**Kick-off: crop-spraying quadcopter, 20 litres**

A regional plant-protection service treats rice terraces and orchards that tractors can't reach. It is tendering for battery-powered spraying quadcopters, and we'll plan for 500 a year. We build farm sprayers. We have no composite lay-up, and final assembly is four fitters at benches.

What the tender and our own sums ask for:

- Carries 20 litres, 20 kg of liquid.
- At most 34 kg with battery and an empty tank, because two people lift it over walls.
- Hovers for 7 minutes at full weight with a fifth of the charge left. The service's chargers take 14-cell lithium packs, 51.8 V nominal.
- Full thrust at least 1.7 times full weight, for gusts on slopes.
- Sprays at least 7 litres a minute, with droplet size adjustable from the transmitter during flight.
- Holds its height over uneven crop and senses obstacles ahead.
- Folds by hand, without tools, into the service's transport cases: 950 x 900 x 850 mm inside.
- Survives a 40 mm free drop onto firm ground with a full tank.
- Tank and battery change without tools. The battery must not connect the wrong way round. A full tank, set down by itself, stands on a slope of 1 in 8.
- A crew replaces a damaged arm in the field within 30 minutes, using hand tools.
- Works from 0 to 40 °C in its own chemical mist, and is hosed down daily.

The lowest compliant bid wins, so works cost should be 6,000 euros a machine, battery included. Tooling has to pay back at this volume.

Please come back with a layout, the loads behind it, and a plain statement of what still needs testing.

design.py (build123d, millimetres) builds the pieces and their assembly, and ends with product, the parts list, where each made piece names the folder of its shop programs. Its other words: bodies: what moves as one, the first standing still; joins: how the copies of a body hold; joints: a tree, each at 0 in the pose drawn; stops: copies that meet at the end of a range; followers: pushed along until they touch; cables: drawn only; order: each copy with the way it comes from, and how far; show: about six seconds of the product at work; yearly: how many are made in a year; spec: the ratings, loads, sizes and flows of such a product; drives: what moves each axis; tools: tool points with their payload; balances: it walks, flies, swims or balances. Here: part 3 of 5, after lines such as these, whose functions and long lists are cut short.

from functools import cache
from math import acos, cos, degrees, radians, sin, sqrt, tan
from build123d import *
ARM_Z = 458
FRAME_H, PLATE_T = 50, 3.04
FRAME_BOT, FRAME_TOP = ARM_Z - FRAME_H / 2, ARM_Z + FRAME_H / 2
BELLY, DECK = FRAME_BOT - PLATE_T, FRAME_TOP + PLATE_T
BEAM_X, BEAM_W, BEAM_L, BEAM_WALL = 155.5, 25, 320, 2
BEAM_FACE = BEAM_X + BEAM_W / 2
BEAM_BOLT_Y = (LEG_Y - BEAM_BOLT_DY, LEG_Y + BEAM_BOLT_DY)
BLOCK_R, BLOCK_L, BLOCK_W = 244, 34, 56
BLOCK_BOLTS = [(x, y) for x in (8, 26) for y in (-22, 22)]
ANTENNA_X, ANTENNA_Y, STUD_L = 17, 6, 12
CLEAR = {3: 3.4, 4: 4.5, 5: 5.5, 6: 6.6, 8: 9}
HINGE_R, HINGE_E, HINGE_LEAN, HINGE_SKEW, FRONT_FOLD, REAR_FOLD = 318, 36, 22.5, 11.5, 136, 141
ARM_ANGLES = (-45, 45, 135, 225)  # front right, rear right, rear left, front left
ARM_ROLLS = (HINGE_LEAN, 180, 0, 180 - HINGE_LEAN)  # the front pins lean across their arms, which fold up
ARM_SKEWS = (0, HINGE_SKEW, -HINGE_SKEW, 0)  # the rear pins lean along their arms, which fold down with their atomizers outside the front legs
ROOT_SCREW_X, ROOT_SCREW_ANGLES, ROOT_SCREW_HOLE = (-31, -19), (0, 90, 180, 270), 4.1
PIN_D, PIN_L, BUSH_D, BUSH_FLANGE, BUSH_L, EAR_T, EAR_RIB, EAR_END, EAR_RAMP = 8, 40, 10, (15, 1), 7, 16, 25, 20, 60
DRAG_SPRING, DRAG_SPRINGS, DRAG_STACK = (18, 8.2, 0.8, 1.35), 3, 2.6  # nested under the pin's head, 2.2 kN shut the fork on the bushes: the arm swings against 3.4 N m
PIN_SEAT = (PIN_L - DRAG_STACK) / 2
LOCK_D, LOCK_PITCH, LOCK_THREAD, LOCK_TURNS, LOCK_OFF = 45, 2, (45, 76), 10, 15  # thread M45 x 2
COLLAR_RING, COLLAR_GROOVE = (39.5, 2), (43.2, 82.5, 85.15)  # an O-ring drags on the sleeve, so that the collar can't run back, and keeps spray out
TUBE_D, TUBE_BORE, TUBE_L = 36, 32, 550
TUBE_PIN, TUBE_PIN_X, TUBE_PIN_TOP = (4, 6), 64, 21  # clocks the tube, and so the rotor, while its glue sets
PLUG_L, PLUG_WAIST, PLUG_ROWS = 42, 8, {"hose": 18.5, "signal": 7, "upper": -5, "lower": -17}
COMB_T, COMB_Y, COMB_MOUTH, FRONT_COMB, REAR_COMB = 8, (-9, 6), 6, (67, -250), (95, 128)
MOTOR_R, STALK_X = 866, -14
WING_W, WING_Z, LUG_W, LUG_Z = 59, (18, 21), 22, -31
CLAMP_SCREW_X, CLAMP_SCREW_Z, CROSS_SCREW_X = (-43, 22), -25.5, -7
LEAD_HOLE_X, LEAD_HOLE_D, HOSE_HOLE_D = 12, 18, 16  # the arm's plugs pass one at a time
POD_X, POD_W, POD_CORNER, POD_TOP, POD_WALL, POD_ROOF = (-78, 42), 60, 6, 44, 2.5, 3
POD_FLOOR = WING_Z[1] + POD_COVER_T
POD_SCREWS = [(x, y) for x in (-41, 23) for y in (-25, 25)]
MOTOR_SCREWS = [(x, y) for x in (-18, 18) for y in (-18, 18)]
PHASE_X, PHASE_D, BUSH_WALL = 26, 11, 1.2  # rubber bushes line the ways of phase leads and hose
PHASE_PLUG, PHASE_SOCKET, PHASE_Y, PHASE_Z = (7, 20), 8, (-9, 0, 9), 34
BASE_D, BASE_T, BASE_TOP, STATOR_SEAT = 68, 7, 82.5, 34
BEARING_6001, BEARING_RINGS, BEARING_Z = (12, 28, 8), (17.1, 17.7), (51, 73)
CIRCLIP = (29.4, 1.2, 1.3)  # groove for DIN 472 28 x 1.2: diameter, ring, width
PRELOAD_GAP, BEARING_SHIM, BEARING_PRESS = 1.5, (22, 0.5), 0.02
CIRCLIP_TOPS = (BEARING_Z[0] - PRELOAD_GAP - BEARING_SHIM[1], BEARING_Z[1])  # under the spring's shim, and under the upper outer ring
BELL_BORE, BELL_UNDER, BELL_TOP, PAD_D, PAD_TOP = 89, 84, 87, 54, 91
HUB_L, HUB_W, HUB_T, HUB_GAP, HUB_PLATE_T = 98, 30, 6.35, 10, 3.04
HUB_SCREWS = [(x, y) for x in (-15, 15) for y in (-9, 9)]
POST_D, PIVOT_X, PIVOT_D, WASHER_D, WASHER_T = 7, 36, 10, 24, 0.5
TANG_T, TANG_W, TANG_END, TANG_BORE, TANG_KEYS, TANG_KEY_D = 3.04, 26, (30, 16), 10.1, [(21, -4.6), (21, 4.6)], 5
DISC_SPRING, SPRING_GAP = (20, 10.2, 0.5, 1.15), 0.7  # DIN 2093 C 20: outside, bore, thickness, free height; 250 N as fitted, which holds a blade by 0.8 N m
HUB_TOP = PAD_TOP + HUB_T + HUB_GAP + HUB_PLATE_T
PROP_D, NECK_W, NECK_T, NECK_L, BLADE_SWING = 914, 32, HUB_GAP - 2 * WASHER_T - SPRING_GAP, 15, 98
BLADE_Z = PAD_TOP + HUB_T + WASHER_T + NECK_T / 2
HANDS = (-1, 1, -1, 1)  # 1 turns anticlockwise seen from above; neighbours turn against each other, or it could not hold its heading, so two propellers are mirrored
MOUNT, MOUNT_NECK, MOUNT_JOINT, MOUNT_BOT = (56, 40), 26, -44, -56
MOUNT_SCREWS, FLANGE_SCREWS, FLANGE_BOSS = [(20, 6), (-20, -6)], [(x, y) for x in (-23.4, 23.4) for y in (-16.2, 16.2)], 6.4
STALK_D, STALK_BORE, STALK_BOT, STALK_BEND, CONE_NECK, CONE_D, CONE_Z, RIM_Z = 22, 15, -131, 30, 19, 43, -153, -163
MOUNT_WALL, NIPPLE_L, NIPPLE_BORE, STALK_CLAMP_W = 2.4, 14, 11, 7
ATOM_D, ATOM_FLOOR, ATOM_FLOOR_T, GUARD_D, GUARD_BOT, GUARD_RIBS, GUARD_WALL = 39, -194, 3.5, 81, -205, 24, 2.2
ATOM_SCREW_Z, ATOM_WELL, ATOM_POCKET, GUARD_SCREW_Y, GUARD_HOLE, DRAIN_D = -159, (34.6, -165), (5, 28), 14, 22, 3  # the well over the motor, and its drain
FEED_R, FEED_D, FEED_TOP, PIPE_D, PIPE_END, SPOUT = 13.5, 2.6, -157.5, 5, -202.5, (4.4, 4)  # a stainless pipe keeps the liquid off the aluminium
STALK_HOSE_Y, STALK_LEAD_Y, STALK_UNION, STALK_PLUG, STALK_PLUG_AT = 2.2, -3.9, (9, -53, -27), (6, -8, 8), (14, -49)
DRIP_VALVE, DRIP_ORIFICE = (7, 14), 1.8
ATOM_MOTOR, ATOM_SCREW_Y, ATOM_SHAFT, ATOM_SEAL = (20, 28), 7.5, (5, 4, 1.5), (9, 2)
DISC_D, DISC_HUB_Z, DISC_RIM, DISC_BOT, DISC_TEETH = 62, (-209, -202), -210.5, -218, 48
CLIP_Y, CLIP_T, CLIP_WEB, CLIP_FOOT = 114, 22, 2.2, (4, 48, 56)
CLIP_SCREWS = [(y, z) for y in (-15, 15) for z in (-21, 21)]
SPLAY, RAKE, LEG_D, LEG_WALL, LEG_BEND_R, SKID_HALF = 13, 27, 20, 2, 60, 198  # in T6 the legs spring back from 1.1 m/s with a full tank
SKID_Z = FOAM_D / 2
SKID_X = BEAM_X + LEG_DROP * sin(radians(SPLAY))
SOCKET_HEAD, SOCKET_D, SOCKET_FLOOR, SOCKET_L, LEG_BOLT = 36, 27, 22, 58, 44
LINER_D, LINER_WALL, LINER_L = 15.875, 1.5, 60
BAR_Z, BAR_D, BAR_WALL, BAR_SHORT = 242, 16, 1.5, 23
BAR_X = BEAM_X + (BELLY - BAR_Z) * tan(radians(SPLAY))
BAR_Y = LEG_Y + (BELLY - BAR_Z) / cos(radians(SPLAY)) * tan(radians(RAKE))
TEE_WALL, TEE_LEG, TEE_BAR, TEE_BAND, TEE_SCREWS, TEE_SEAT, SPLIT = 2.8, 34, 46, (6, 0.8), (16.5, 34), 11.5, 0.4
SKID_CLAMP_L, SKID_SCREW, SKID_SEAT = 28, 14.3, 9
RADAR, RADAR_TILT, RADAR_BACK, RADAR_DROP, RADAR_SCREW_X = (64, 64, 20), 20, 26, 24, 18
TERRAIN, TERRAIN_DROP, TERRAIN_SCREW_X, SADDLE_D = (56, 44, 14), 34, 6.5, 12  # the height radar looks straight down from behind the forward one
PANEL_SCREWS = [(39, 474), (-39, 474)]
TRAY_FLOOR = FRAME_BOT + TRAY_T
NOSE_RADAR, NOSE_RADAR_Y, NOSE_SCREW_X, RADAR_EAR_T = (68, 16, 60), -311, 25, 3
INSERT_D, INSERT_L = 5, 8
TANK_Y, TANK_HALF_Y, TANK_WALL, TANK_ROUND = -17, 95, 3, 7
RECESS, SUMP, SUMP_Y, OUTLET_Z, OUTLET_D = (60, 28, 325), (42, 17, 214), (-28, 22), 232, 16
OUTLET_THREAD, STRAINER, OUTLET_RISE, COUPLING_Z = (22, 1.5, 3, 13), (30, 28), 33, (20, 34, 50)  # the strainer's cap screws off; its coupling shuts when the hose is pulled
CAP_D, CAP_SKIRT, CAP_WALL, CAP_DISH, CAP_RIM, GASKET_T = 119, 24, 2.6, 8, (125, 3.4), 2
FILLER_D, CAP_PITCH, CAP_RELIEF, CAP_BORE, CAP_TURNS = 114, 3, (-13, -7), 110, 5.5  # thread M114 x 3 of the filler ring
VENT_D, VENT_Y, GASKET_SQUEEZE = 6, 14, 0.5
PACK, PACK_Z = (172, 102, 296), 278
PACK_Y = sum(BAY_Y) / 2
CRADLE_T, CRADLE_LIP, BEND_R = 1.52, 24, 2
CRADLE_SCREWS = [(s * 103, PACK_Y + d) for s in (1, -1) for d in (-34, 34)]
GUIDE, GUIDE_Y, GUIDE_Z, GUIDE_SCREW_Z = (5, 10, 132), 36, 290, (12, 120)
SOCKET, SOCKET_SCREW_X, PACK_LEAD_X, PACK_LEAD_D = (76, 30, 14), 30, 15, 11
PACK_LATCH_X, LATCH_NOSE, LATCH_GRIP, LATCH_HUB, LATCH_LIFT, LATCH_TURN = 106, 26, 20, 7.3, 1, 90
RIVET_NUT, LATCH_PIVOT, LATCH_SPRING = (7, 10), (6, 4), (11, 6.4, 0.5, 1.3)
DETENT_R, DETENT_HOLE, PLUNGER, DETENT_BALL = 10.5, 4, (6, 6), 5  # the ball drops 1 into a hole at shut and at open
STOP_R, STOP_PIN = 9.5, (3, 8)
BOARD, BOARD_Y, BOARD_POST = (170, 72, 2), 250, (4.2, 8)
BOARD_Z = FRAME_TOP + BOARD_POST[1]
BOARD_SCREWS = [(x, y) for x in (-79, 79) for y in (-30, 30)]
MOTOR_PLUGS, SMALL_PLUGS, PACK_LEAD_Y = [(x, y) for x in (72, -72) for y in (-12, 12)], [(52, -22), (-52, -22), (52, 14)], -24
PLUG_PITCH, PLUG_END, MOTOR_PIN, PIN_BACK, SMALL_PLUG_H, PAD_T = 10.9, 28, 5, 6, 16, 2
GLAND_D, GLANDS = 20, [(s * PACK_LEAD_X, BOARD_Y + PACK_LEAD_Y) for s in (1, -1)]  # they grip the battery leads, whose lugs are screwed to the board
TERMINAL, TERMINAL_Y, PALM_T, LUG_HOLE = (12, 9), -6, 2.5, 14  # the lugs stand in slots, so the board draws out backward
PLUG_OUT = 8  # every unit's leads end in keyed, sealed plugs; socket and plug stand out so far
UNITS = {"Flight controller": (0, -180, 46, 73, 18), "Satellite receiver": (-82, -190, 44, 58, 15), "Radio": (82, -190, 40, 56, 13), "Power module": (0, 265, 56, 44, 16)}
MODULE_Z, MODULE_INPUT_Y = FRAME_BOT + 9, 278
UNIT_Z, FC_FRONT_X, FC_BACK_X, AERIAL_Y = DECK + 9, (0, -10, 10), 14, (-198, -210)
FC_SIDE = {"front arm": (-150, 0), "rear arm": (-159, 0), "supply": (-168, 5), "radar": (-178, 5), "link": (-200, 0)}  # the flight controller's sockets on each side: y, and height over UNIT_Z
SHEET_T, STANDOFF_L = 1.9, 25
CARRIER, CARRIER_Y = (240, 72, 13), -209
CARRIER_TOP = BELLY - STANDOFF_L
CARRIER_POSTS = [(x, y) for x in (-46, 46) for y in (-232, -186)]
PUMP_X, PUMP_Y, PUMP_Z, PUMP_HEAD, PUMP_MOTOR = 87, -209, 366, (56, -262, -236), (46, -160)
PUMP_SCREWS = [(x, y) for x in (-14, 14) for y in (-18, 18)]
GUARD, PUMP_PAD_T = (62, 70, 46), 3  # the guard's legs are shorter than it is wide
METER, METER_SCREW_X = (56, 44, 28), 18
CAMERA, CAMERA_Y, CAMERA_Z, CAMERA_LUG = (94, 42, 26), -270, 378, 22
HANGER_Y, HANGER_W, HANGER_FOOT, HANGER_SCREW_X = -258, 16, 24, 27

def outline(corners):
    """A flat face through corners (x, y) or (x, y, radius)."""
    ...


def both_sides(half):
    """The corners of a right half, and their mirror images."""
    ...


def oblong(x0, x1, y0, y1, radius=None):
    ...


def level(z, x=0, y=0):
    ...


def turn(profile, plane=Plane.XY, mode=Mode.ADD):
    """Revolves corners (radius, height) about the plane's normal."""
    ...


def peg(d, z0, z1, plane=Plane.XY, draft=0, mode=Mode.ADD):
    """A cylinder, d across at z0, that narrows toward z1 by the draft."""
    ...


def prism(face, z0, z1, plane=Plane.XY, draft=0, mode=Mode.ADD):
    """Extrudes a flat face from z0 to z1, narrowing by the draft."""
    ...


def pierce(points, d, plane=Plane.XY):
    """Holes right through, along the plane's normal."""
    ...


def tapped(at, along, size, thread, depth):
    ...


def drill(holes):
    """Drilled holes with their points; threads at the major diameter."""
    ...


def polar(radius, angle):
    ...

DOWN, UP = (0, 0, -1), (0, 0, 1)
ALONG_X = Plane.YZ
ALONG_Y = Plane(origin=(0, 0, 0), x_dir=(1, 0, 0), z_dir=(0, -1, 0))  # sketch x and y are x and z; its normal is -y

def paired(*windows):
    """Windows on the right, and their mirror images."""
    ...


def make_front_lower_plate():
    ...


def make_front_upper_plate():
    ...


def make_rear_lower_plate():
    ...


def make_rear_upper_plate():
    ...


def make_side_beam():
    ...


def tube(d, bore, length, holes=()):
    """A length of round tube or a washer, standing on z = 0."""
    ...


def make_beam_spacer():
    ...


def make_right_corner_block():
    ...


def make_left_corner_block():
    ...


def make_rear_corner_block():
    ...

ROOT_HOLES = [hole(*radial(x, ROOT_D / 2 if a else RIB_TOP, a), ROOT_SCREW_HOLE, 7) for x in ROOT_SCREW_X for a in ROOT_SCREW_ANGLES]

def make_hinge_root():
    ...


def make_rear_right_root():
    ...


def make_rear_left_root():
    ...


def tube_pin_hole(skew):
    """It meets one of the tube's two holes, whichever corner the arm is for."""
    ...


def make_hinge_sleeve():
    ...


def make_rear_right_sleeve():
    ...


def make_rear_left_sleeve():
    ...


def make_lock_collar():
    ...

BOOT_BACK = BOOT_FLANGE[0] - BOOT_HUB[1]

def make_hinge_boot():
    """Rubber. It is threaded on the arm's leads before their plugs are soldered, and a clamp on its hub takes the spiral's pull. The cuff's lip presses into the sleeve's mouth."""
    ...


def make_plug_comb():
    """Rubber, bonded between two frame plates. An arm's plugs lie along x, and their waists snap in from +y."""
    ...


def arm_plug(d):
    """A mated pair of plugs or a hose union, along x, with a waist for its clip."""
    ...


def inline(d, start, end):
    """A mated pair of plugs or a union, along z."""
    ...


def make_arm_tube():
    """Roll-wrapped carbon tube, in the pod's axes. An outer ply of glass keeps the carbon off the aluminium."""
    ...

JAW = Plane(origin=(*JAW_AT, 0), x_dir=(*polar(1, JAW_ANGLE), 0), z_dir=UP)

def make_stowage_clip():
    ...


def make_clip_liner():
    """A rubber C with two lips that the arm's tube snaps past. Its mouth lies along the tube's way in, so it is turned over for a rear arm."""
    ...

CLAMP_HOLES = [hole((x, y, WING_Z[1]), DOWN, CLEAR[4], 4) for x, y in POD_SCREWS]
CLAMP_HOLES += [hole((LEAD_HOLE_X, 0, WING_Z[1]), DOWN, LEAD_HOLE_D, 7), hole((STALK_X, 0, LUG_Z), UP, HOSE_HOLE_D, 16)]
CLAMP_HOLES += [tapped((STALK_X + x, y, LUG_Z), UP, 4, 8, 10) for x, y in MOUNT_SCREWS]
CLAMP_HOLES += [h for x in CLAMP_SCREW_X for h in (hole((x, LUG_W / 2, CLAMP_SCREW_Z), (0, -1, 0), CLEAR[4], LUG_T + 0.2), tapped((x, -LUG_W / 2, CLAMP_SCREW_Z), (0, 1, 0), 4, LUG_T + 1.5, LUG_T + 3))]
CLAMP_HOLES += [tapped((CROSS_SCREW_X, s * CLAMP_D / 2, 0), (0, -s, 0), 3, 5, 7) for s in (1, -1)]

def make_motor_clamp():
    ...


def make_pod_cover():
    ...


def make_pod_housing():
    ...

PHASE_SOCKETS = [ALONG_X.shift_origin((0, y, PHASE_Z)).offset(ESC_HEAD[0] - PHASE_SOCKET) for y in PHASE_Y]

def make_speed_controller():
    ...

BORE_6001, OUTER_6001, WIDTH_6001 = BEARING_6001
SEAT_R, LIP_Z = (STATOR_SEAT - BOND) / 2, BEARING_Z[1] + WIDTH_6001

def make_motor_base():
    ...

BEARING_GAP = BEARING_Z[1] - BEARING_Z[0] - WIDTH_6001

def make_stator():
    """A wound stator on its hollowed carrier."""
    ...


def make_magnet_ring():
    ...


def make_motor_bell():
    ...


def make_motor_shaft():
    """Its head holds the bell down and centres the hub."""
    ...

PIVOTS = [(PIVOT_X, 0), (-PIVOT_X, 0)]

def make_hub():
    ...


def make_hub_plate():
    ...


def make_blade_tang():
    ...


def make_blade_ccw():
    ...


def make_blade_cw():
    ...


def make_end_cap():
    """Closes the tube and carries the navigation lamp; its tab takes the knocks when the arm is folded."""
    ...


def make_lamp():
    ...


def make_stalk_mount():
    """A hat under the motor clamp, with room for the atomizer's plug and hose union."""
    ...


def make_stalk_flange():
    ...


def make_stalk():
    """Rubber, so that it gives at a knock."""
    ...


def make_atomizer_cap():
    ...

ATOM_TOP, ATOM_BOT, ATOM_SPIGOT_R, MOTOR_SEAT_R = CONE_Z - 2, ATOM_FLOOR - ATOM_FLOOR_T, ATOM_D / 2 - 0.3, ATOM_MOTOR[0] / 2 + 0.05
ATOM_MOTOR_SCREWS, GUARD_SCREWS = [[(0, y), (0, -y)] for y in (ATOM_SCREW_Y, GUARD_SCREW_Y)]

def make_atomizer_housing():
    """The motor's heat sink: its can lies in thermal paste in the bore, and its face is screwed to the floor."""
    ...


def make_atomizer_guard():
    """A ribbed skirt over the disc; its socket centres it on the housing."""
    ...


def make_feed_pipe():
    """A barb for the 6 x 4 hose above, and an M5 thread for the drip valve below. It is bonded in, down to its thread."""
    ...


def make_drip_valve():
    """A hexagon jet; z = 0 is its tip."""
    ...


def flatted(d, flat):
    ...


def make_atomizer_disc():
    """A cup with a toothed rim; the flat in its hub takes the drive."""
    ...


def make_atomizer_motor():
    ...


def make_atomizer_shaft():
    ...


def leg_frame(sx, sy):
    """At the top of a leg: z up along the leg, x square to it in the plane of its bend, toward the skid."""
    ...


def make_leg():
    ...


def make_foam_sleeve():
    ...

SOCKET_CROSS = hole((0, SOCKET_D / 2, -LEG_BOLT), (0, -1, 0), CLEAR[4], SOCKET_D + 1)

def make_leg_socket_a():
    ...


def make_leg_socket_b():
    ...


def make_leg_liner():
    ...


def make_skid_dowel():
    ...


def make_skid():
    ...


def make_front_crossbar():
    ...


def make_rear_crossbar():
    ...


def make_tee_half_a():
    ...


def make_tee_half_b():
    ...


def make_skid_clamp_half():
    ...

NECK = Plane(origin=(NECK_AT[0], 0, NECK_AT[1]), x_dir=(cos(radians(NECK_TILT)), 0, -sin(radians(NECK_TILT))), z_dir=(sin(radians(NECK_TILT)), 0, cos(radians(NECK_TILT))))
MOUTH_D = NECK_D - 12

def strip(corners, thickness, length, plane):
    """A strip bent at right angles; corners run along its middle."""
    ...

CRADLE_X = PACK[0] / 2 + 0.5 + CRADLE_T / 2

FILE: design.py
CRADLE_LINE = both_sides([(CRADLE_X + CRADLE_LIP, BELLY - CRADLE_T / 2), (CRADLE_X, BELLY - CRADLE_T / 2), (CRADLE_X, PACK_Z - CRADLE_T / 2)])


def make_battery_cradle():
    with BuildPart() as p:
        strip(CRADLE_LINE, CRADLE_T, PACK[1], ALONG_Y)
        prism(oblong(-38, 24, PACK_Z + 20, BELLY - 20, 8), -CRADLE_X - 2, CRADLE_X + 2, ALONG_X, mode=Mode.SUBTRACT)
        pierce([(GUIDE_Y, GUIDE_Z + z) for z in GUIDE_SCREW_Z], ROOT_SCREW_HOLE, ALONG_X)
        pierce([(x, y - PACK_Y) for x, y in CRADLE_SCREWS] + [(s * SOCKET_SCREW_X, 0) for s in (1, -1)], CLEAR[4])
        prism(oblong(-24, 24, -9, 9, 8), PACK_Z - 5, PACK_Z + 5, mode=Mode.SUBTRACT)
    return p.part


GUIDE_HOLES = [tapped((GUIDE[0] / 2, 0, z), (-1, 0, 0), 4, GUIDE[0] + 1.5, GUIDE[0] + 3) for z in GUIDE_SCREW_Z]


def make_battery_guide():
    with BuildPart() as p:
        Box(*GUIDE, align=(Align.CENTER, Align.CENTER, Align.MIN))
        drill(GUIDE_HOLES)
    return p.part


def make_latch():
    """A turn button: its nose, along x, lies in a groove of the battery or the tank. The two flanks of its notch meet the stop pin."""
    flank, hub = STOP_PIN[0] / 2, LATCH_HUB
    nose = [(8, -11, 4), (12, -6, 6), (LATCH_NOSE, -5, 4), (LATCH_NOSE, 5, 4), (14, 7, 6), (6, 15, 6), (-5, 15, 5), (-9, 8, 3), (-LATCH_GRIP, 7.5, 2.5)]
    notch = [(-LATCH_GRIP, flank, 2.5), (-hub, flank, 0.5), (-hub, -hub, hub - 0.1), (flank, -hub, 0.5), (flank, -12.5, 1.5)]
    with BuildPart() as p:
        prism(outline(nose + notch), 0, PLATE_T)
        pierce([(0, 0)], LATCH_PIVOT[0] + 0.25)
        pierce([polar(DETENT_R, angle) for angle in (90, 90 - LATCH_TURN)], DETENT_HOLE)
    return p.part


CARRIER_LINE = both_sides([(CARRIER[1] / 2 - SHEET_T / 2, CARRIER[2]), (CARRIER[1] / 2 - SHEET_T / 2, -SHEET_T / 2)])


def make_pump_carrier():
    with BuildPart() as p:
        strip(CARRIER_LINE, SHEET_T, CARRIER[0], ALONG_X)
        pierce([(x, y - CARRIER_Y) for x, y in CARRIER_POSTS] + [(s * PUMP_X + x, y) for s in (1, -1) for x, y in PUMP_SCREWS] + [(s * METER_SCREW_X, 0) for s in (1, -1)], CLEAR[4])
        for window in paired((31, 53, -14, 14)):  # lightening
            prism(oblong(*window, 6), -SHEET_T, 0, mode=Mode.SUBTRACT)
    return p.part


GUARD_LINE = both_sides([(GUARD[0] / 2, -GUARD[2]), (GUARD[0] / 2, -SHEET_T / 2)])


def make_pump_guard():
    with BuildPart() as p:
        strip(GUARD_LINE, SHEET_T, GUARD[1], ALONG_Y)
        pierce(PUMP_SCREWS, CLEAR[4])
        for slot in ((-26, -6, -26, -12), (6, 26, -26, -12), (-26, 26, -40, -32)):
            prism(oblong(*slot, 3), -GUARD[0], GUARD[0], ALONG_X, mode=Mode.SUBTRACT)
    return p.part


HANGER_X = CAMERA_LUG / 2 + SHEET_T / 2
HANGER_LINE = [(HANGER_X + HANGER_FOOT, -SHEET_T / 2), (HANGER_X, -SHEET_T / 2), (HANGER_X, CAMERA_Z - BELLY - 8)]


def make_camera_hanger():
    with BuildPart() as p:
        strip(HANGER_LINE, SHEET_T, HANGER_W, ALONG_Y)
        pierce([(HANGER_SCREW_X, 0)], CLEAR[4])
        pierce([(0, CAMERA_Z - BELLY)], CLEAR[4], ALONG_X)
    return p.part


POLES = {"plus": 1, "minus": -1}


def motor_pin(x, y, pole):
    """A pin of the motor plug at x, y. Board and loom both take their polarity from here: seen along the leads, plus is on the left."""
    side = x / abs(x)
    return x - side * PIN_BACK, y + side * POLES[pole] * PLUG_PITCH / 2


def make_distribution_board():
    with BuildPart() as p:
        with BuildSketch():
            Rectangle(*BOARD[:2])
            with Locations(*[(s * PACK_LEAD_X, -BOARD[1] / 2) for s in (1, -1)]):
                SlotCenterToCenter(BOARD[1] + 2 * PACK_LEAD_Y, LUG_HOLE, rotation=90, mode=Mode.SUBTRACT)
        extrude(amount=BOARD[2])
        pierce(BOARD_SCREWS, 3.2)
        pierce([(s * PACK_LEAD_X, TERMINAL_Y) for s in (1, -1)], 6.4)
        pierce([motor_pin(x, y, pole) for x, y in MOTOR_PLUGS for pole in POLES], MOTOR_PIN)
        pierce([(x + d, y) for x, y in SMALL_PLUGS for d in (-2.5, 2.5)], 2.7)
    return p.part


# ---- Standard parts
def screw(d, length, head, key):
    """head: the corners of its head, from the bearing face up."""
    with BuildPart() as p:
        top = head[-1][1]
        turn([(0, -length), (0.39 * d, -length), (d / 2, 0.12 * d - length), (d / 2, 0), *head, (0, top)])
        with BuildSketch(level(top)):
            RegularPolygon(key / 2, 6, major_radius=False)
        extrude(amount=-0.55 * top, mode=Mode.SUBTRACT)
    return p.part


def cap_screw(d, length):
    head, key = {4: (7, 3), 5: (8.5, 4)}[d]
    return screw(d, length, [(head / 2, 0), (head / 2, 0.9 * d), (0.45 * head, d)], key)


def button_screw(d, length):
    head, key = {3: (5.7, 2), 4: (7.6, 2.5), 5: (9.5, 3), 6: (10.5, 4)}[d]
    return screw(d, length, [(head / 2, 0), (head / 2, 0.08 * d), (0.45 * head, 0.22 * d), (0.4 * d, 0.55 * d)], key)


def tapping_screw(d, length):
    with BuildPart() as p:
        turn([(0, -length), (0.1 * d, -length), (d / 2, 0.8 * d - length), (d / 2, 0), (0.95 * d, 0), (0.95 * d, 0.48 * d), (0.62 * d, 0.83 * d), (0, 0.83 * d)])
    return p.part


def hexagon(flats, high, bore):
    with BuildPart() as p:
        with BuildSketch():
            RegularPolygon(flats / 2, 6, major_radius=False)
            Circle(bore / 2, mode=Mode.SUBTRACT)
        extrude(amount=high)
    return p.part


def lock_nut(d):
    flats, body, high = {3: (5.5, 2.4, 4), 4: (7, 3.2, 5), 5: (8, 4.7, 6.2), 6: (10, 5.2, 7)}[d]
    with BuildPart() as p:
        add(hexagon(flats, body, d))
        turn([(d / 2, body), (0.47 * flats, body), (0.4 * flats, high), (d / 2, high)])
    return p.part


def make_insert():
    with BuildPart() as p:
        turn([(2, 0), (INSERT_D / 2, 0), (INSERT_D / 2, -INSERT_L), (2, -INSERT_L)])
    return p.part


def make_rivet_nut():
    """Its flange is the latch's seat."""
    d, length = RIVET_NUT
    with BuildPart() as p:
        turn([(2.5, -length), (d / 2, -length), (d / 2, 0), (5, 0), (5, LATCH_LIFT), (2.5, LATCH_LIFT)])
    return p.part


BALL_Z = LATCH_LIFT - sqrt(DETENT_BALL ** 2 - DETENT_HOLE ** 2) / 2


def make_plunger():
    (d, length), bore, rim = PLUNGER, DETENT_BALL / 2 + 0.03, LATCH_LIFT - 0.1
    with BuildPart() as p:
        turn([(0, -length), (d / 2 + 0.015, -length), (d / 2 + 0.015, 0), (d / 2 + 0.3, 0), (d / 2 + 0.3, rim), (bore, rim), (bore, BALL_Z - DETENT_BALL / 2 - 1.6), (0, BALL_Z - DETENT_BALL / 2 - 1.6)])
    return p.part


def make_plunger_ball():
    with BuildPart() as p:
        Sphere(DETENT_BALL / 2)
    return p.part


def make_circlip():
    with BuildPart() as p:
        add(tube(CIRCLIP[0], 24.5, CIRCLIP[1]))
        prism(oblong(0, CIRCLIP[0], -5, 5), 0, CIRCLIP[1], mode=Mode.SUBTRACT)
    return p.part


def disc_spring(outer, bore, thick, free):
    """At its free height, so it is drawn into what flattens it."""
    with BuildPart() as p:
        turn([(outer / 2, 0), (outer / 2, thick), (bore / 2, free), (bore / 2, free - thick)])
    return p.part


def shoulder_screw(d, length, head, thread_d, thread_l):
    """head: diameter and height."""
    with BuildPart() as p:
        r, (rim, top), end = d / 2 - 0.015, head, -length - thread_l
        turn([(0, end), (thread_d / 2, end), (thread_d / 2, -length), (r, -length), (r, 0), (rim / 2, 0), (rim / 2, top - 0.5), (rim / 2 - 0.5, top), (0, top)])
        with BuildSketch(level(top)):
            RegularPolygon(d / 4, 6, major_radius=False)
        extrude(amount=-0.6 * top, mode=Mode.SUBTRACT)
    return p.part


def dowel(d, length):
    with BuildPart() as p:
        turn([(0, 0), (0.4 * d, 0), (d / 2, 0.1 * d), (d / 2, length - 0.1 * d), (0.4 * d, length), (0, length)])
    return p.part


def o_ring(bore, cord):
    with BuildPart() as p:
        Torus((bore + cord) / 2, cord / 2)
    return p.part

def make_hinge_bush():
    with BuildPart() as p:
        r, (flange, thick) = PIN_D / 2 + 0.01, BUSH_FLANGE
        turn([(r, thick), (flange / 2, thick), (flange / 2, 0), (BUSH_D / 2 + 0.015, 0), (BUSH_D / 2 + 0.015, -BUSH_L), (r, -BUSH_L)])
    return p.part


def ear_clamp():
    """A one-ear hose clamp, as closed on a stalk or on a boot's hub."""
    with BuildPart() as p:
        add(tube(STALK_D + 0.8, STALK_D - 0.4, STALK_CLAMP_W))
        prism(oblong(-STALK_D / 2 - 2.4, -STALK_D / 2 - 0.1, -2.5, 2.5, 0.6), 0, STALK_CLAMP_W)
    return p.part


def make_gland():
    """It hangs under the plate, and its thread points up."""
    with BuildPart() as p:
        add(hexagon(24, 5, PACK_LEAD_D))
        peg(GLAND_D, 0, -8)
        turn([(0, 5), (11, 5), (11, 18), (8, 23), (0, 23)])
        pierce([(0, 0)], PACK_LEAD_D)
    return p.part


def make_terminal():
    d, high = TERMINAL
    with BuildPart() as p:
        turn([(0, -BOARD[2]), (3.15, -BOARD[2]), (3.15, 0), (d / 2, 0), (d / 2, high), (3, high), (3, 0.3), (0, 0.3)])
    return p.part


def make_lug():
    """A right-angle lug; its palm lies on z = 0, round the terminal's screw."""
    reach = PACK_LEAD_Y - TERMINAL_Y
    with BuildPart() as p:
        prism(oblong(-6.5, 6.5, reach - 5, 7, 5), 0, PALM_T)
        peg(10, 0, -TERMINAL[1] - BOARD[2] - 2, level(0, 0, reach))
        pierce([(0, 0)], 6.4)
    return p.part


# ---- Bought units
def case(wide, long, high, radius=3, holes=(), depth=8):
    """A plain housing standing on z = 0, with M4 threads in its underside."""
    with BuildPart() as p:
        prism(oblong(-wide / 2, wide / 2, -long / 2, long / 2, radius), 0, high)
        chamfer(p.edges().group_by(Axis.Z)[-1], min(1, high / 4))
        for x, y in holes:
            peg(4, 0, depth, level(0, x, y), mode=Mode.SUBTRACT)
    return p.part


def plugged(housing, sockets, d=7.5):
    """A unit with its sockets and their keyed plugs; sockets: (place on the housing, way out)."""
    with BuildPart() as p:
        add(housing)
        for at, out in sockets:
            mouth = Plane(origin=at, z_dir=out)
            peg(d, -0.5, 3, mouth)
            prism(flatted(d - 1, d / 2 - 1.1), 3, PLUG_OUT, mouth)
    return p.part


def make_battery():
    """A hard case with a two-pole plug in its floor and a flared groove in each side; it stands behind the tank"""
    wide, long, high = PACK
    with BuildPart() as p:
        add(case(wide, long, high, 8))
        chamfer(p.edges().group_by(Axis.Z)[0], 2)
        prism(outline([(-62, high), (-48, high + 30, 8), (48, high + 30, 8), (62, high), (46, high), (38, high + 18, 4), (-38, high + 18, 4), (-46, high)]), -10, 10, ALONG_Y)
        for s in (1, -1):
            prism(oblong(*sorted((s * (wide / 2 - 7), s * wide)), -24, 24), DECK - PACK_Z - 0.2, DECK - PACK_Z + 8, mode=Mode.SUBTRACT)
            half, top = GUIDE[1] / 2 + 0.3, GUIDE_Z + GUIDE[2] - PACK_Z + 2
            groove = [(GUIDE_Y + y, z) for y, z in both_sides([(half + 5, 0), (half, 12), (half, top)])]
            prism(outline(groove), s * (wide / 2 - GUIDE[0]), s * wide, ALONG_X, mode=Mode.SUBTRACT)
        prism(oblong(-SOCKET[0] / 2 - 0.2, SOCKET[0] / 2 + 0.2, -SOCKET[1] / 2 - 0.2, SOCKET[1] / 2 + 0.2, 3), 0, SOCKET[2], mode=Mode.SUBTRACT)
        prism(oblong(-SOCKET[0] / 2 - 2.2, SOCKET[0] / 2 + 2.2, -SOCKET[1] / 2 - 2.2, SOCKET[1] / 2 + 2.2, 5), 0, 4, draft=30, mode=Mode.SUBTRACT)
    return p.part


SOCKET_SCREWS, NOSE_SCREWS = [[(x, 0), (-x, 0)] for x in (SOCKET_SCREW_X, NOSE_SCREW_X)]
METER_SCREWS, RADAR_SCREWS = [(METER_SCREW_X, 0), (-METER_SCREW_X, 0)], [(RADAR_SCREW_X, RADAR_DROP), (-RADAR_SCREW_X, RADAR_DROP)]
TERRAIN_SCREWS, TERRAIN_PLUG_Y = [(TERRAIN_SCREW_X, 0), (-TERRAIN_SCREW_X, 0)], 12
PUMP_TOP = CARRIER_TOP - 2 * SHEET_T - PUMP_PAD_T
PUMP_PORT, PUMP_SPOUT, PUMP_PLUG_X = (22, -23, -220), 8, 6  # x and z from the pump's axis, and y of the spouts' ends


def make_obstacle_radar():
    with BuildPart() as p:
        add(case(*NOSE_RADAR, holes=NOSE_SCREWS))
        ears = [(x, z - TRAY_FLOOR) for x, z in PANEL_SCREWS]
        prism(oblong(ears[1][0] - 4, ears[0][0] + 4, ears[0][1] - 5, ears[0][1] + 5, 3), -RADAR_EAR_T, 0, ALONG_Y)
        pierce(ears, 3.1, ALONG_Y)
    return plugged(p.part, [((10, NOSE_RADAR[1] / 2, ARM_Z + 8 - TRAY_FLOOR), (0, 1, 0))])


def make_forward_radar():
    wide, _, deep = RADAR
    with BuildPart() as p:
        add(case(*RADAR, holes=RADAR_SCREWS))
        for y in (-22, 22):  # capped service ports
            peg(9, wide / 2 - 1, wide / 2, ALONG_X.shift_origin((0, y, deep / 2)), mode=Mode.SUBTRACT)
    return plugged(p.part, [((-wide / 2, RADAR_DROP, deep / 2), (-1, 0, 0))])


def make_terrain_radar():
    """It hangs upside down, and looks along its z."""
    return plugged(case(*TERRAIN, holes=TERRAIN_SCREWS, depth=10), [((TERRAIN[0] / 2, -TERRAIN_PLUG_Y, TERRAIN[2] / 2), (1, 0, 0))])


def avionics(name):
    x, y, wide, long, high = UNITS[name]
    sides, mid = lambda places: [((s * wide / 2, at - y, z), (s, 0, 0)) for s in (1, -1) for at, z in places], UNIT_Z - DECK - PAD_T
    if name == "Flight controller":
        ends = [((at, -long / 2, mid), (0, -1, 0)) for at in FC_FRONT_X] + [((s * FC_BACK_X, long / 2, mid + 5), (0, 1, 0)) for s in (1, -1)]
        return plugged(case(wide, long, high), sides([(at, mid + rise) for at, rise in FC_SIDE.values()]) + ends)
    if name == "Power module":
        return plugged(case(wide, long, high), sides([(y, mid)]) + [((wide / 2, MODULE_INPUT_Y - y, mid), (1, 0, 0))])
    out = x / abs(x)
    return plugged(case(wide, long, high), [((-out * wide / 2, FC_SIDE["link"][0] - y, mid), (-out, 0, 0))] + [((out * wide / 2, at - y, mid), (out, 0, 0)) for at in AERIAL_Y])


def make_motor_plug():
    """An AS120 pair, mated; it lies along x."""
    with BuildPart() as p:
        prism(outline([(-10.5, 0), (10.5, 0), (10.5, 7), (7.5, 10), (-10.5, 10)]), -9, PLUG_END, ALONG_X)
    return p.part


def make_small_plug():
    """An XT30 pair, mated; it stands upright."""
    with BuildPart() as p:
        prism(outline([(-5, -2.6), (5, -2.6, 2.5), (5, 2.6, 2.5), (-5, 2.6)]), 0, SMALL_PLUG_H)
    return p.part


def make_pump():
    """Its foot is at z = 0."""
    (head, front, back), (motor, tail), drop = PUMP_HEAD, PUMP_MOTOR, PUMP_Z - PUMP_TOP
    axis = Plane(origin=(0, -PUMP_Y, drop), z_dir=(0, 1, 0))
    with BuildPart() as p:
        turn([(0, front), (head / 2 - 9, front), (head / 2 - 7, front + 6), (head / 2, front + 8), (head / 2, back), (motor / 2, back), (motor / 2, tail - 3), (motor / 2 - 3, tail), (0, tail)], axis)
        prism(oblong(-20, 20, -25, 25, 3), 0, -16)
        for s in (1, -1):
            for rise in (-PUMP_PORT[1], PUMP_PORT[1]):  # the head's tie bolts; the lower two are in line with the ports
                peg(12, front + 9, back - 1, Plane(origin=(s * PUMP_PORT[0], -PUMP_Y, drop + rise), z_dir=(0, 1, 0)))
            peg(PUMP_SPOUT, back - 2, PUMP_PORT[2], Plane(origin=(s * PUMP_PORT[0], -PUMP_Y, drop + PUMP_PORT[1]), z_dir=(0, 1, 0)))
        peg(8, -head / 2 - 7, head / 2 + 7, Plane(origin=(0, front + 13 - PUMP_Y, drop), z_dir=(1, 0, 0)))
        for x, y in PUMP_SCREWS:
            peg(4, 0, -11, level(0, x, y), mode=Mode.SUBTRACT)
    return plugged(p.part, [((s * PUMP_PLUG_X, tail - PUMP_Y, drop), (0, 1, 0)) for s in (1, -1)])


def make_pump_pad():
    with BuildPart() as p:
        prism(oblong(-21, 21, -26, 26, 3), 0, PUMP_PAD_T)
        pierce(PUMP_SCREWS, CLEAR[4])
    return p.part


VALVE_SIDE, UNION_NUT, FITTING_L = CARRIER_Y + 8 - PUMP_PORT[2], [(0, 0), (PUMP_SPOUT / 2 - 0.04, 0), (PUMP_SPOUT / 2 - 0.04, -13), (7, -13)], 16
SUCTION_TEE = 20
FROM_SPOUT = Plane(origin=(0, 0, 0), z_dir=(0, 1, 0))


def make_check_valve():
    """An elbow on the pump's pressure spout; its spring holds back the tank's head when the pump stands. It runs along y from the spout's end."""
    with BuildPart() as p:
        turn([*UNION_NUT, (7, VALVE_SIDE + 6), (0, VALVE_SIDE + 6)], FROM_SPOUT)
        peg(11, 0, -16, Plane(origin=(0, VALVE_SIDE, 0), z_dir=(1, 0, 0)))
    return p.part


def make_suction_fitting():
    """Union nuts hold it on the pump's spout and on the hose."""
    with BuildPart() as p:
        turn([*UNION_NUT, (7, FITTING_L), (0, FITTING_L)], FROM_SPOUT)
    return p.part


METER_IN, METER_OUT = 14, (7, 21)


def make_flow_meter():
    """It hangs upside down: two inlets in its top, and two tees with four outlets at its back."""
    with BuildPart() as p:
        add(case(*METER, holes=METER_SCREWS))
        for s in (1, -1):
            peg(7, METER[2] - 1, METER[2] + 6, level(0, s * METER_IN, 8))
            for x in METER_OUT:
                peg(5, 0, METER[1] / 2 + 6, Plane(origin=(s * x, 0, 20), z_dir=(0, 1, 0)))
    return plugged(p.part, [((0, METER[1] / 2, 8), (0, 1, 0))])


def make_camera():
    wide, high, deep = CAMERA
    with BuildPart() as p:
        prism(outline(both_sides([(14, -high / 2, 60), (wide / 2, -high / 2 + 7, 13.5), (wide / 2, high / 2 - 7, 13.5), (14, high / 2, 60)])), 0, deep, ALONG_Y)
        chamfer(p.edges().group_by(Axis.Y)[0], 2)
        peg(20, deep, deep + 7, ALONG_Y)
        prism(oblong(-CAMERA_LUG / 2, CAMERA_LUG / 2, -9, 9), 0, CAMERA_Y - HANGER_Y - 9, ALONG_Y)
        pierce([(HANGER_Y - CAMERA_Y, 0)], 4, ALONG_X)
    return plugged(p.part, [((0, HANGER_Y - CAMERA_Y, 9), UP)])


LENSES = [(-32, CAMERA[2]), (32, CAMERA[2]), (0, CAMERA[2] + 7)]


def make_lens():
    with BuildPart() as p:
        turn([(0, 0), (8, 0), (8, 0.6), (5, 1.6, 10), (0, 1.6)])
    return p.part


def make_antenna_post():
    with BuildPart() as p:
        turn([(0, -STUD_L), (4, -STUD_L), (4, 0), (13, 0), (13, 8), (12.5, 30), (11, 32), (11, 74, 2), (0, 74)])
    return p.part


def make_whip():
    with BuildPart() as p:
        turn([(0, -STUD_L), (4, -STUD_L), (4, 0), (6, 0), (6, 6), (4.5, 8), (4.5, 34), (3, 60), (2, 132, 1.5), (0, 132)])
    return p.part


SPOUT_AT = Plane(origin=(0, 8 - STRAINER[1], 0), x_dir=(1, 0, 0), z_dir=(0, -sin(radians(OUTLET_RISE)), cos(radians(OUTLET_RISE))))
OUTLET_BORE, COUPLING_BORE = 12, 8


def make_outlet():
    """A spin-weld boss with a thread; it points to -y from the sump's face."""
    d, _, flange, end = OUTLET_THREAD
    with BuildPart() as p:
        turn([(OUTLET_BORE / 2, -TANK_WALL - 2), (OUTLET_D / 2, -TANK_WALL - 2), (OUTLET_D / 2, 0), (13, 0), (13, flange), (d / 2, flange), (d / 2, end), (OUTLET_BORE / 2, end)], ALONG_Y)
    return p.part


def make_strainer():
    """The screw cap that holds the mesh, with the valved half of the hose's coupling."""
    (d, _, flange, end), (cap, long), (_, mouth, _) = OUTLET_THREAD, STRAINER, COUPLING_Z
    with BuildPart() as p:
        turn([(0, flange + 1), (cap / 2, flange + 1), (cap / 2, long - 3), (cap / 2 - 3, long), (0, long)], ALONG_Y)
        peg(16, 0, mouth, SPOUT_AT)
        peg(d, flange, end, ALONG_Y, mode=Mode.SUBTRACT)
        peg(OUTLET_BORE, end, long - 3, ALONG_Y, mode=Mode.SUBTRACT)
        peg(COUPLING_BORE, 0, mouth, SPOUT_AT, mode=Mode.SUBTRACT)
        peg(11, COUPLING_Z[0], mouth, SPOUT_AT, mode=Mode.SUBTRACT)
    return p.part


def make_hose_coupling():
    """The hose's half, with a valve of its own and a union nut; it is pulled before the tank is lifted out."""
    seat, mouth, end = COUPLING_Z
    with BuildPart() as p:
        turn([(COUPLING_BORE / 2, seat), (5.52, seat), (5.52, mouth), (7, mouth), (7, mouth + 4), (9, mouth + 5), (9, end), (COUPLING_BORE / 2, end)], SPOUT_AT)
    return p.part


def make_suction_tee():
    """Union nuts take the tank's hose, which comes up along z, and the two pumps'."""
    with BuildPart() as p:
        peg(15, -SUCTION_TEE, SUCTION_TEE, ALONG_X)
        peg(17, 0, -SUCTION_TEE)
    return p.part


def make_filler_ring():
    """A threaded neck that is spin-welded into the tank's mouth; z = 0 is its sealing face."""
    with BuildPart() as p:
        bore, nose, foot, shoulder = MOUTH_D / 2, CAP_BORE / 2 - 0.5, -CAP_SKIRT - TANK_WALL - 1, CAP_RELIEF[1] - 1
        turn([(bore, 0), (nose, 0), (nose, shoulder), (FILLER_D / 2, shoulder), (FILLER_D / 2, -CAP_SKIRT), (bore, -CAP_SKIRT), (bore, foot), (bore - 2.5, foot), (bore - 2.5, 3 - CAP_SKIRT), (bore, 6 - CAP_SKIRT)])
    return p.part


def make_vent():
    """A duckbill: it lets air into the tank, and no liquid out."""
    with BuildPart() as p:
        r = VENT_D / 2 + 0.15
        turn([(1.8, 1), (5.5, 1), (5.5, 0), (r, 0), (r, -CAP_WALL), (3.7, -CAP_WALL), (2.7, -CAP_WALL - 2), (2, -CAP_WALL - 7), (1.5, -CAP_WALL - 7), (1.8, -CAP_WALL - 2)])
    return p.part


# ---- Places
def seat(at, up=UP):
    """Where a screw's head, a nut or a washer bears, and the way it stands out from there."""
    return Plane(origin=at, z_dir=up).location


def seats(points, z, up=UP):
    return [seat((x, y, z), up) for x, y in points]


def on(frames, places):
    return [frame * place for frame in frames for place in places]


def mouths(holes):
    return [seat(h["at"], -Vector(h["along"])) for h in holes]


def point(frame, x=0, y=0, z=0):
    return [round(v, 3) for v in (frame * Pos(x, y, z)).position]


def way(frame, x=0, y=0, z=0):
    return [round(v, 5) for v in (frame * Pos(x, y, z)).position - frame.position]


HERE, TURNED_OVER = Location(), Rot(180, 0, 0)
CORNERS = [(1, -1), (1, 1), (-1, 1), (-1, -1)]
ARMS = [Pos(0, 0, ARM_Z) * Rot(0, 0, angle) for angle in ARM_ANGLES]
BLOCKS, PODS = on(ARMS, [Pos(BLOCK_R, 0, 0)]), on(ARMS, [Pos(MOTOR_R, 0, 0)])
HINGES = [arm * Pos(HINGE_R, 0, 0) * Rot(roll, 0, 0) for arm, roll in zip(ARMS, ARM_ROLLS)]
PINS = [hinge * Pos(0, HINGE_E, 0) * Rot(0, skew, 0) for hinge, skew in zip(HINGES, ARM_SKEWS)]
COLLARS = [arm * Pos(HINGE_R, 0, 0) * Rot(sx * HINGE_LEAN, 0, 0) for arm, (sx, _) in zip(ARMS, CORNERS)]
ROOT_BORES = on(ARMS, [Pos(HINGE_R, 0, 0) * ALONG_X.location])  # x across the arm, y up, z along it
COMBS = [Pos(sx * FRONT_COMB[0], FRONT_COMB[1], ARM_Z) * Rot(0, 0, 180) if sy < 0 else Pos(sx * REAR_COMB[0], REAR_COMB[1], ARM_Z) * Rot(0, 0, 90 * sx) for sx, sy in CORNERS]
PROPS, STALKS = on(PODS, [Rot(0, 0, 90)]), on(PODS, [Pos(STALK_X, 0, 0)])
BLADES = on(PROPS, [Rot(0, 0, angle) * Pos(PIVOT_X, 0, BLADE_Z) for angle in (0, 180)])
CLIPS = [Plane(origin=(sx * BEAM_FACE, -sy * CLIP_Y, ARM_Z), x_dir=(sx, 0, 0), z_dir=(0, sx * sy, 0)).location for sx, sy in CORNERS]
LEGS = [leg_frame(sx, sy).location for sx, sy in CORNERS]
TEES = [Plane(origin=(sx * BAR_X, sy * BAR_Y, BAR_Z), x_dir=(-sx, 0, 0), z_dir=Vector(sx, 0, 0).cross(leg_frame(sx, sy).z_dir)).location for sx, sy in CORNERS]
TEE_FACES = [tee if sx * sy < 0 else tee * TURNED_OVER for tee, (sx, sy) in zip(TEES, CORNERS)]
SKID_JOINTS = [Plane(origin=(sx * SKID_X, sy * SKID_HALF, SKID_Z), x_dir=(0, 1, 0), z_dir=DOWN).location for sx, sy in CORNERS]
BEAM_BOLTS = [(sx * BEAM_X, sy * y) for sx, sy in CORNERS for y in BEAM_BOLT_Y]
RADAR_AT = Pos(0, -BAR_Y, BAR_Z) * Rot(90 - RADAR_TILT, 0, 0)
TANK_AT, CRADLE_AT, CARRIER_AT = Pos(0, TANK_Y, 0), Pos(0, PACK_Y, 0), Pos(0, CARRIER_Y, CARRIER_TOP)
CAP_AT = TANK_AT * NECK.location
PUMPS = [Pos(s * PUMP_X, PUMP_Y, PUMP_TOP) for s in (1, -1)]
LATCHES = [Pos(s * PACK_LATCH_X, PACK_Y, DECK) * Rot(0, 0, 90 + 90 * s) for s in (1, -1)] + [Rot(0, 0, angle) * Pos(BEAM_X, 0, FRAME_BOT) * Rot(0, 180, 0) for angle in (0, 180)]
TANK_SEATS = [Pos(0, TANK_Y, ARM_Z) * turned for turned in (HERE, TURNED_OVER, Rot(0, 0, 180), Rot(0, 180, 0))]
OUTLET_AT, TERRAIN_AT = TANK_AT * Pos(0, SUMP_Y[0], OUTLET_Z), Pos(0, -BAR_Y, BAR_Z)
SUCTION_TEE_AT = OUTLET_AT * SPOUT_AT.location * Pos(0, 0, (PUMP_Z + PUMP_PORT[1] - OUTLET_Z) / cos(radians(OUTLET_RISE)))
GUIDES = [CRADLE_AT * Pos(s * (CRADLE_X - CRADLE_T / 2 - GUIDE[0] / 2), GUIDE_Y, GUIDE_Z) * Rot(0, 0, 90 - 90 * s) for s in (1, -1)]
BOARD_AT = Pos(0, BOARD_Y, BOARD_Z)
TERMINALS = on([BOARD_AT], [Pos(s * PACK_LEAD_X, TERMINAL_Y, BOARD[2]) for s in (1, -1)])
CAMERA_AT, NOSE_RADAR_AT = Pos(0, CAMERA_Y, CAMERA_Z), Pos(0, NOSE_RADAR_Y, TRAY_FLOOR)
ANTENNAS = [block * Pos(ANTENNA_X, s * ANTENNA_Y, 0) for block, s in zip(BLOCKS[::3], (1, -1))]
PLUGS = {name: [BOARD_AT * Pos(x, y, BOARD[2]) * Rot(0, 0, 180 * (x < 0)) for x, y in places] for name, places in (("motor", MOTOR_PLUGS), ("small", SMALL_PLUGS))}
UNIT_AT = {name: Pos(x, y, (DECK if y < 0 else FRAME_BOT) + PAD_T) for name, (x, y, *_) in UNITS.items()}

if __name__ == "__main__":
    def copies(piece, places):
        return [place * piece for place in places]

    def arm_plugs(*rows):
        return on(COMBS, [Pos(0, 0, PLUG_ROWS[row]) for row in rows])

    m4_nut, m5_nut, m4_short = lock_nut(4), lock_nut(5), button_screw(4, 8)
    assembly = Compound(children=[
        Pos(0, 0, BELLY) * make_front_lower_plate(),  # Front lower plate-1
        Pos(0, 0, FRAME_TOP) * make_front_upper_plate(),  # Front upper plate-1
        Pos(0, 0, BELLY) * make_rear_lower_plate(),  # Rear lower plate-1
        Pos(0, 0, FRAME_TOP) * make_rear_upper_plate(),  # Rear upper plate-1
        *copies(make_side_beam(), [Rot(0, 0, angle) * Pos(BEAM_X, 0, ARM_Z) for angle in (0, 180)]),  # Side beam
        *copies(make_beam_spacer(), seats(BEAM_BOLTS, FRAME_BOT + BEAM_WALL)),  # Beam spacer
        *copies(cap_screw(5, 65), seats(BEAM_BOLTS, DECK)),  # Beam bolt
        BLOCKS[0] * make_right_corner_block(),  # Right corner block-1
        *copies(make_rear_corner_block(), BLOCKS[1:3]),  # Rear corner block
        BLOCKS[3] * make_left_corner_block(),  # Left corner block-1
        *copies(cap_screw(5, 65), on(BLOCKS, seats(BLOCK_BOLTS, DECK - ARM_Z))),  # Block bolt
        *copies(m5_nut, on(BLOCKS, seats(BLOCK_BOLTS, BELLY - ARM_Z, DOWN))),  # Block nut
        *copies(make_stowage_clip(), CLIPS),  # Stowage clip
        *copies(make_clip_liner(), [clip * JAW.location * Rot(180 * (sy > 0), 0, 0) for clip, (_, sy) in zip(CLIPS, CORNERS)]),  # Clip liner
        *copies(button_screw(4, 6), on(CLIPS, [seat((CLIP_FOOT[0], y, z), (1, 0, 0)) for y, z in CLIP_SCREWS])),  # Clip screw

        *copies(make_hinge_root(), HINGES[::3]),  # Hinge root
        HINGES[1] * make_rear_right_root(),  # Rear right root-1
        HINGES[2] * make_rear_left_root(),  # Rear left root-1
        *copies(button_screw(4, 10), on(HINGES, mouths(ROOT_HOLES))),  # Root screw
        *copies(make_hinge_sleeve(), HINGES[::3]),  # Hinge sleeve
        HINGES[1] * make_rear_right_sleeve(),  # Rear right sleeve-1
        HINGES[2] * make_rear_left_sleeve(),  # Rear left sleeve-1
        *copies(make_hinge_bush(), on(PINS, [seat((0, 0, s * EAR_T / 2), (0, 0, s)) for s in (1, -1)])),  # Hinge bush
        *copies(disc_spring(*DRAG_SPRING), on(PINS, [Pos(0, 0, PIN_SEAT + i * DRAG_SPRING[2]) for i in range(DRAG_SPRINGS)])),  # Drag spring
        *copies(shoulder_screw(PIN_D, PIN_L, (13, 5.5), 6, 11), on(PINS, [Pos(0, 0, PIN_L - PIN_SEAT)])),  # Hinge pin
        *copies(lock_nut(6), on(PINS, [seat((0, 0, -PIN_SEAT), DOWN)])),  # Hinge nut
        *copies(make_lock_collar(), COLLARS),  # Lock collar
        *copies(o_ring(*COLLAR_RING), on(ROOT_BORES, [Pos(0, 0, sum(COLLAR_GROOVE[1:]) / 2)])),  # Collar ring
        *copies(make_arm_tube(), PODS),  # Arm tube
        *copies(dowel(*TUBE_PIN), [hinge * mouths([tube_pin_hole(skew)])[0] * Pos(0, 0, TUBE_PIN_TOP - LOCK_D / 2 - TUBE_PIN[1]) for hinge, skew in zip(HINGES, ARM_SKEWS)]),  # Tube pin
        *copies(make_hinge_boot(), HINGES),  # Hinge boot
        *copies(ear_clamp(), on(ROOT_BORES, [Pos(0, 0, BOOT_BACK + 1.5)])),  # Boot clamp
        *copies(make_plug_comb(), COMBS),  # Plug comb
        *copies(arm_plug(11), arm_plugs("upper", "lower")),  # Arm power plug
        *copies(arm_plug(10), arm_plugs("signal")),  # Arm signal plug
        *copies(arm_plug(10), arm_plugs("hose")),  # Arm hose union

        *copies(make_motor_clamp(), PODS),  # Motor clamp
        *copies(cap_screw(4, 20), on(PODS, [seat((x, LUG_W / 2, CLAMP_SCREW_Z), (0, 1, 0)) for x in CLAMP_SCREW_X])),  # Clamp screw
        *copies(button_screw(3, 5), on(PODS, mouths(CLAMP_HOLES[-2:]))),  # Cross screw
        *copies(make_pod_cover(), on(PODS, [Pos(0, 0, WING_Z[1])])),  # Pod cover
        *copies(tube(LEAD_HOLE_D + 0.3, LEAD_HOLE_D - 2 * BUSH_WALL, POD_FLOOR - TUBE_BORE / 2), on(PODS, [Pos(LEAD_HOLE_X, 0, TUBE_BORE / 2)])),  # Cover bush
        *copies(make_speed_controller(), PODS),  # Speed controller
        *copies(dowel(*PHASE_PLUG), on(PODS, [mouth.location for mouth in PHASE_SOCKETS])),  # Phase plug
        *copies(make_pod_housing(), PODS),  # Pod housing
        *copies(cap_screw(4, 12), on(PODS, seats(POD_SCREWS, WING_Z[0], DOWN))),  # Pod screw
        *copies(make_end_cap(), PODS),  # End cap
        *copies(make_lamp(), PODS),  # Lamp
        *copies(make_motor_base(), PODS),  # Motor base
        *copies(button_screw(4, 10), on(PODS, seats(MOTOR_SCREWS, POD_TOP - POD_ROOF, DOWN))),  # Motor screw
        *copies(tube(PHASE_D + 0.3, PHASE_D - 2 * BUSH_WALL, POD_ROOF + BASE_T), on(PODS, [Pos(PHASE_X, 0, POD_TOP - POD_ROOF)])),  # Lead bush
        *copies(make_stator(), PODS),  # Stator
        *copies(tube(OUTER_6001, BEARING_RINGS[1], WIDTH_6001), on(PODS, [Pos(0, 0, z) for z in BEARING_Z])),  # Bearing outer ring
        *copies(tube(BEARING_RINGS[0], BORE_6001, WIDTH_6001), on(PODS, [Pos(0, 0, z) for z in BEARING_Z])),  # Bearing inner ring
        *copies(tube(OUTER_6001 - 0.5, 24, PRELOAD_GAP), on(PODS, [Pos(0, 0, BEARING_Z[0] - PRELOAD_GAP)])),  # Bearing spring
        *copies(tube(OUTER_6001 - 0.1, *BEARING_SHIM), on(PODS, [Pos(0, 0, CIRCLIP_TOPS[0])])),  # Bearing shim
        *copies(make_circlip(), on(PODS, [Pos(0, 0, top - CIRCLIP[1]) for top in CIRCLIP_TOPS])),  # Circlip
        *copies(make_motor_bell(), PROPS),  # Motor bell
        *copies(make_magnet_ring(), PROPS),  # Magnet ring
        *copies(make_motor_shaft(), PROPS),  # Motor shaft
        *copies(tube(16, BORE_6001 + 0.1, BELL_UNDER - LIP_Z), on(PODS, [Pos(0, 0, LIP_Z)])),  # Shaft ring
        *copies(tube(16, BORE_6001 + 0.1, BEARING_GAP), on(PODS, [Pos(0, 0, BEARING_Z[0] + WIDTH_6001)])),  # Shaft spacer
        *copies(tube(15, 5.3, 1.2), on(PODS, [seat((0, 0, BEARING_Z[0]), DOWN)])),  # Shaft washer
        *copies(button_screw(5, 10), on(PODS, [seat((0, 0, BEARING_Z[0] - 1.2), DOWN)])),  # Shaft screw

        *copies(make_hub(), on(PROPS, [Pos(0, 0, PAD_TOP)])),  # Hub
        *copies(tube(POST_D, 4.2, HUB_GAP), on(PROPS, seats(HUB_SCREWS, PAD_TOP + HUB_T))),  # Hub post
        *copies(tube(PIVOT_D, 6.1, HUB_GAP), on(PROPS, seats(PIVOTS, PAD_TOP + HUB_T))),  # Blade bush
        *copies(tube(WASHER_D, PIVOT_D + 0.4, WASHER_T), on(BLADES, [Pos(0, 0, -NECK_T / 2 - WASHER_T), Pos(0, 0, NECK_T / 2)])),  # Blade washer
        *copies(disc_spring(*DISC_SPRING), on(BLADES, [Pos(0, 0, NECK_T / 2 + WASHER_T)])),  # Blade spring
        *copies(make_blade_cw(), [blade for i, blade in enumerate(BLADES) if HANDS[i // 2] < 0]),  # Blade CW
        *copies(make_blade_ccw(), [blade for i, blade in enumerate(BLADES) if HANDS[i // 2] > 0]),  # Blade CCW
        *copies(make_blade_tang(), on(BLADES, [Pos(0, 0, -TANG_T / 2)])),  # Blade tang
        *copies(make_hub_plate(), on(PROPS, [Pos(0, 0, HUB_TOP - HUB_PLATE_T)])),  # Hub plate
        *copies(button_screw(4, 25), on(PROPS, seats(HUB_SCREWS, HUB_TOP))),  # Hub screw
        *copies(button_screw(6, 20), on(PROPS, seats(PIVOTS, HUB_TOP))),  # Blade bolt

        *copies(tube(HOSE_HOLE_D + 0.3, HOSE_HOLE_D - 2 * BUSH_WALL, -TUBE_BORE / 2 - LUG_Z), on(STALKS, [Pos(0, 0, LUG_Z)])),  # Hose bush
        *copies(make_stalk_mount(), STALKS),  # Stalk mount

        *copies(make_stalk(), STALKS),  # Stalk
        *copies(ear_clamp(), on(STALKS, [Pos(0, 0, MOUNT_BOT - 2 - STALK_CLAMP_W), Pos(0, 0, STALK_BOT + 2)])),  # Stalk clamp
        *copies(make_atomizer_cap(), STALKS),  # Atomizer cap
        *copies(m4_short, on(STALKS, seats(MOUNT_SCREWS, LUG_Z - MOUNT_WALL, DOWN))),  # Stalk screw
        *copies(make_stalk_flange(), STALKS),  # Stalk flange
        *copies(button_screw(3, 20), on(STALKS, seats(FLANGE_SCREWS, MOUNT_BOT, DOWN))),  # Flange screw
        *copies(lock_nut(3), on(STALKS, [Pos(x, y, MOUNT_JOINT + MOUNT_WALL) for x, y in FLANGE_SCREWS])),  # Flange nut
        *copies(inline(*STALK_PLUG), on(STALKS, [seat((0, *STALK_PLUG_AT), (1, 0, 0))])),  # Atomizer plug
        *copies(inline(*STALK_UNION), on(STALKS, [Pos(0, STALK_HOSE_Y, 0)])),  # Atomizer hose union
        *copies(make_feed_pipe(), on(STALKS, [Pos(FEED_R, 0, 0)])),  # Feed pipe
        *copies(tube(7.4, SPOUT[0] - 0.04, 3.5), on(STALKS, [Pos(FEED_R, 0, ATOM_WELL[1])])),  # Feed clamp
        *copies(make_drip_valve(), on(STALKS, [Pos(FEED_R, 0, ATOM_BOT - DRIP_VALVE[1])])),  # Drip valve
        *copies(make_atomizer_housing(), STALKS),  # Atomizer housing
        *copies(make_atomizer_guard(), STALKS),  # Atomizer guard
        *copies(button_screw(3, 8), on(STALKS, seats(GUARD_SCREWS, ATOM_BOT - GUARD_WALL, DOWN))),  # Guard screw
        *copies(tapping_screw(2.2, 9.5), on(STALKS, [seat((0, s * CONE_D / 2, ATOM_SCREW_Z), (0, s, 0)) for s in (1, -1)])),  # Atomizer screw
        *copies(tube(ATOM_SEAL[0] + 0.3, ATOM_SHAFT[0] - 0.3, ATOM_SEAL[1]), on(STALKS, [Pos(0, 0, ATOM_FLOOR - ATOM_SEAL[1])])),  # Atomizer seal
        *copies(make_atomizer_motor(), STALKS),  # Atomizer motor
        *copies(make_atomizer_shaft(), STALKS),  # Atomizer shaft
        *copies(button_screw(3, 8), on(STALKS, seats(ATOM_MOTOR_SCREWS, ATOM_BOT, DOWN))),  # Atomizer motor screw
        *copies(make_atomizer_disc(), STALKS),  # Atomizer disc
        *copies(m4_nut, on(STALKS, [seat((0, 0, DISC_HUB_Z[0]), DOWN)])),  # Disc nut

        *copies(make_leg_socket_a(), LEGS[1::2]),  # Leg socket A
        *copies(make_leg_socket_b(), LEGS[::2]),  # Leg socket B
        *copies(make_leg(), LEGS),  # Leg
        *copies(make_leg_liner(), on(LEGS, [Pos(0, 0, -SOCKET_FLOOR - LINER_L)])),  # Leg liner
        *copies(button_screw(4, 35), on(LEGS, mouths([SOCKET_CROSS]))),  # Leg bolt
        *copies(m4_nut, on(LEGS, [seat((0, -SOCKET_D / 2, -LEG_BOLT), (0, -1, 0))])),  # Leg nut
        *copies(make_foam_sleeve(), LEGS),  # Foam sleeve
        *copies(make_skid(), [seat((s * SKID_X, -SKID_HALF, SKID_Z), (0, 1, 0)) for s in (1, -1)]),  # Skid
        *copies(make_skid_dowel(), on(SKID_JOINTS, [seat((-LINER_L / 2, 0, 0), (1, 0, 0))])),  # Skid dowel
        *copies(make_skid_clamp_half(), on(SKID_JOINTS, [HERE, TURNED_OVER])),  # Skid clamp half
        *copies(button_screw(3, 25), on(SKID_JOINTS, seats([(0, SKID_SCREW), (0, -SKID_SCREW)], SKID_SEAT))),  # Skid screw
        *copies(lock_nut(3), on(SKID_JOINTS, seats([(0, SKID_SCREW), (0, -SKID_SCREW)], -SKID_SEAT, DOWN))),  # Skid nut
        Pos(0, -BAR_Y, BAR_Z) * make_front_crossbar(),  # Front crossbar-1
        Pos(0, BAR_Y, BAR_Z) * Rot(0, 0, 180) * make_rear_crossbar(),  # Rear crossbar-1
        *copies(make_tee_half_a(), TEES),  # Tee half A
        *copies(make_tee_half_b(), on(TEES, [TURNED_OVER])),  # Tee half B
        *copies(button_screw(4, 30), on(TEE_FACES, seats([(x, 0) for x in TEE_SCREWS], TEE_SEAT))),  # Tee screw
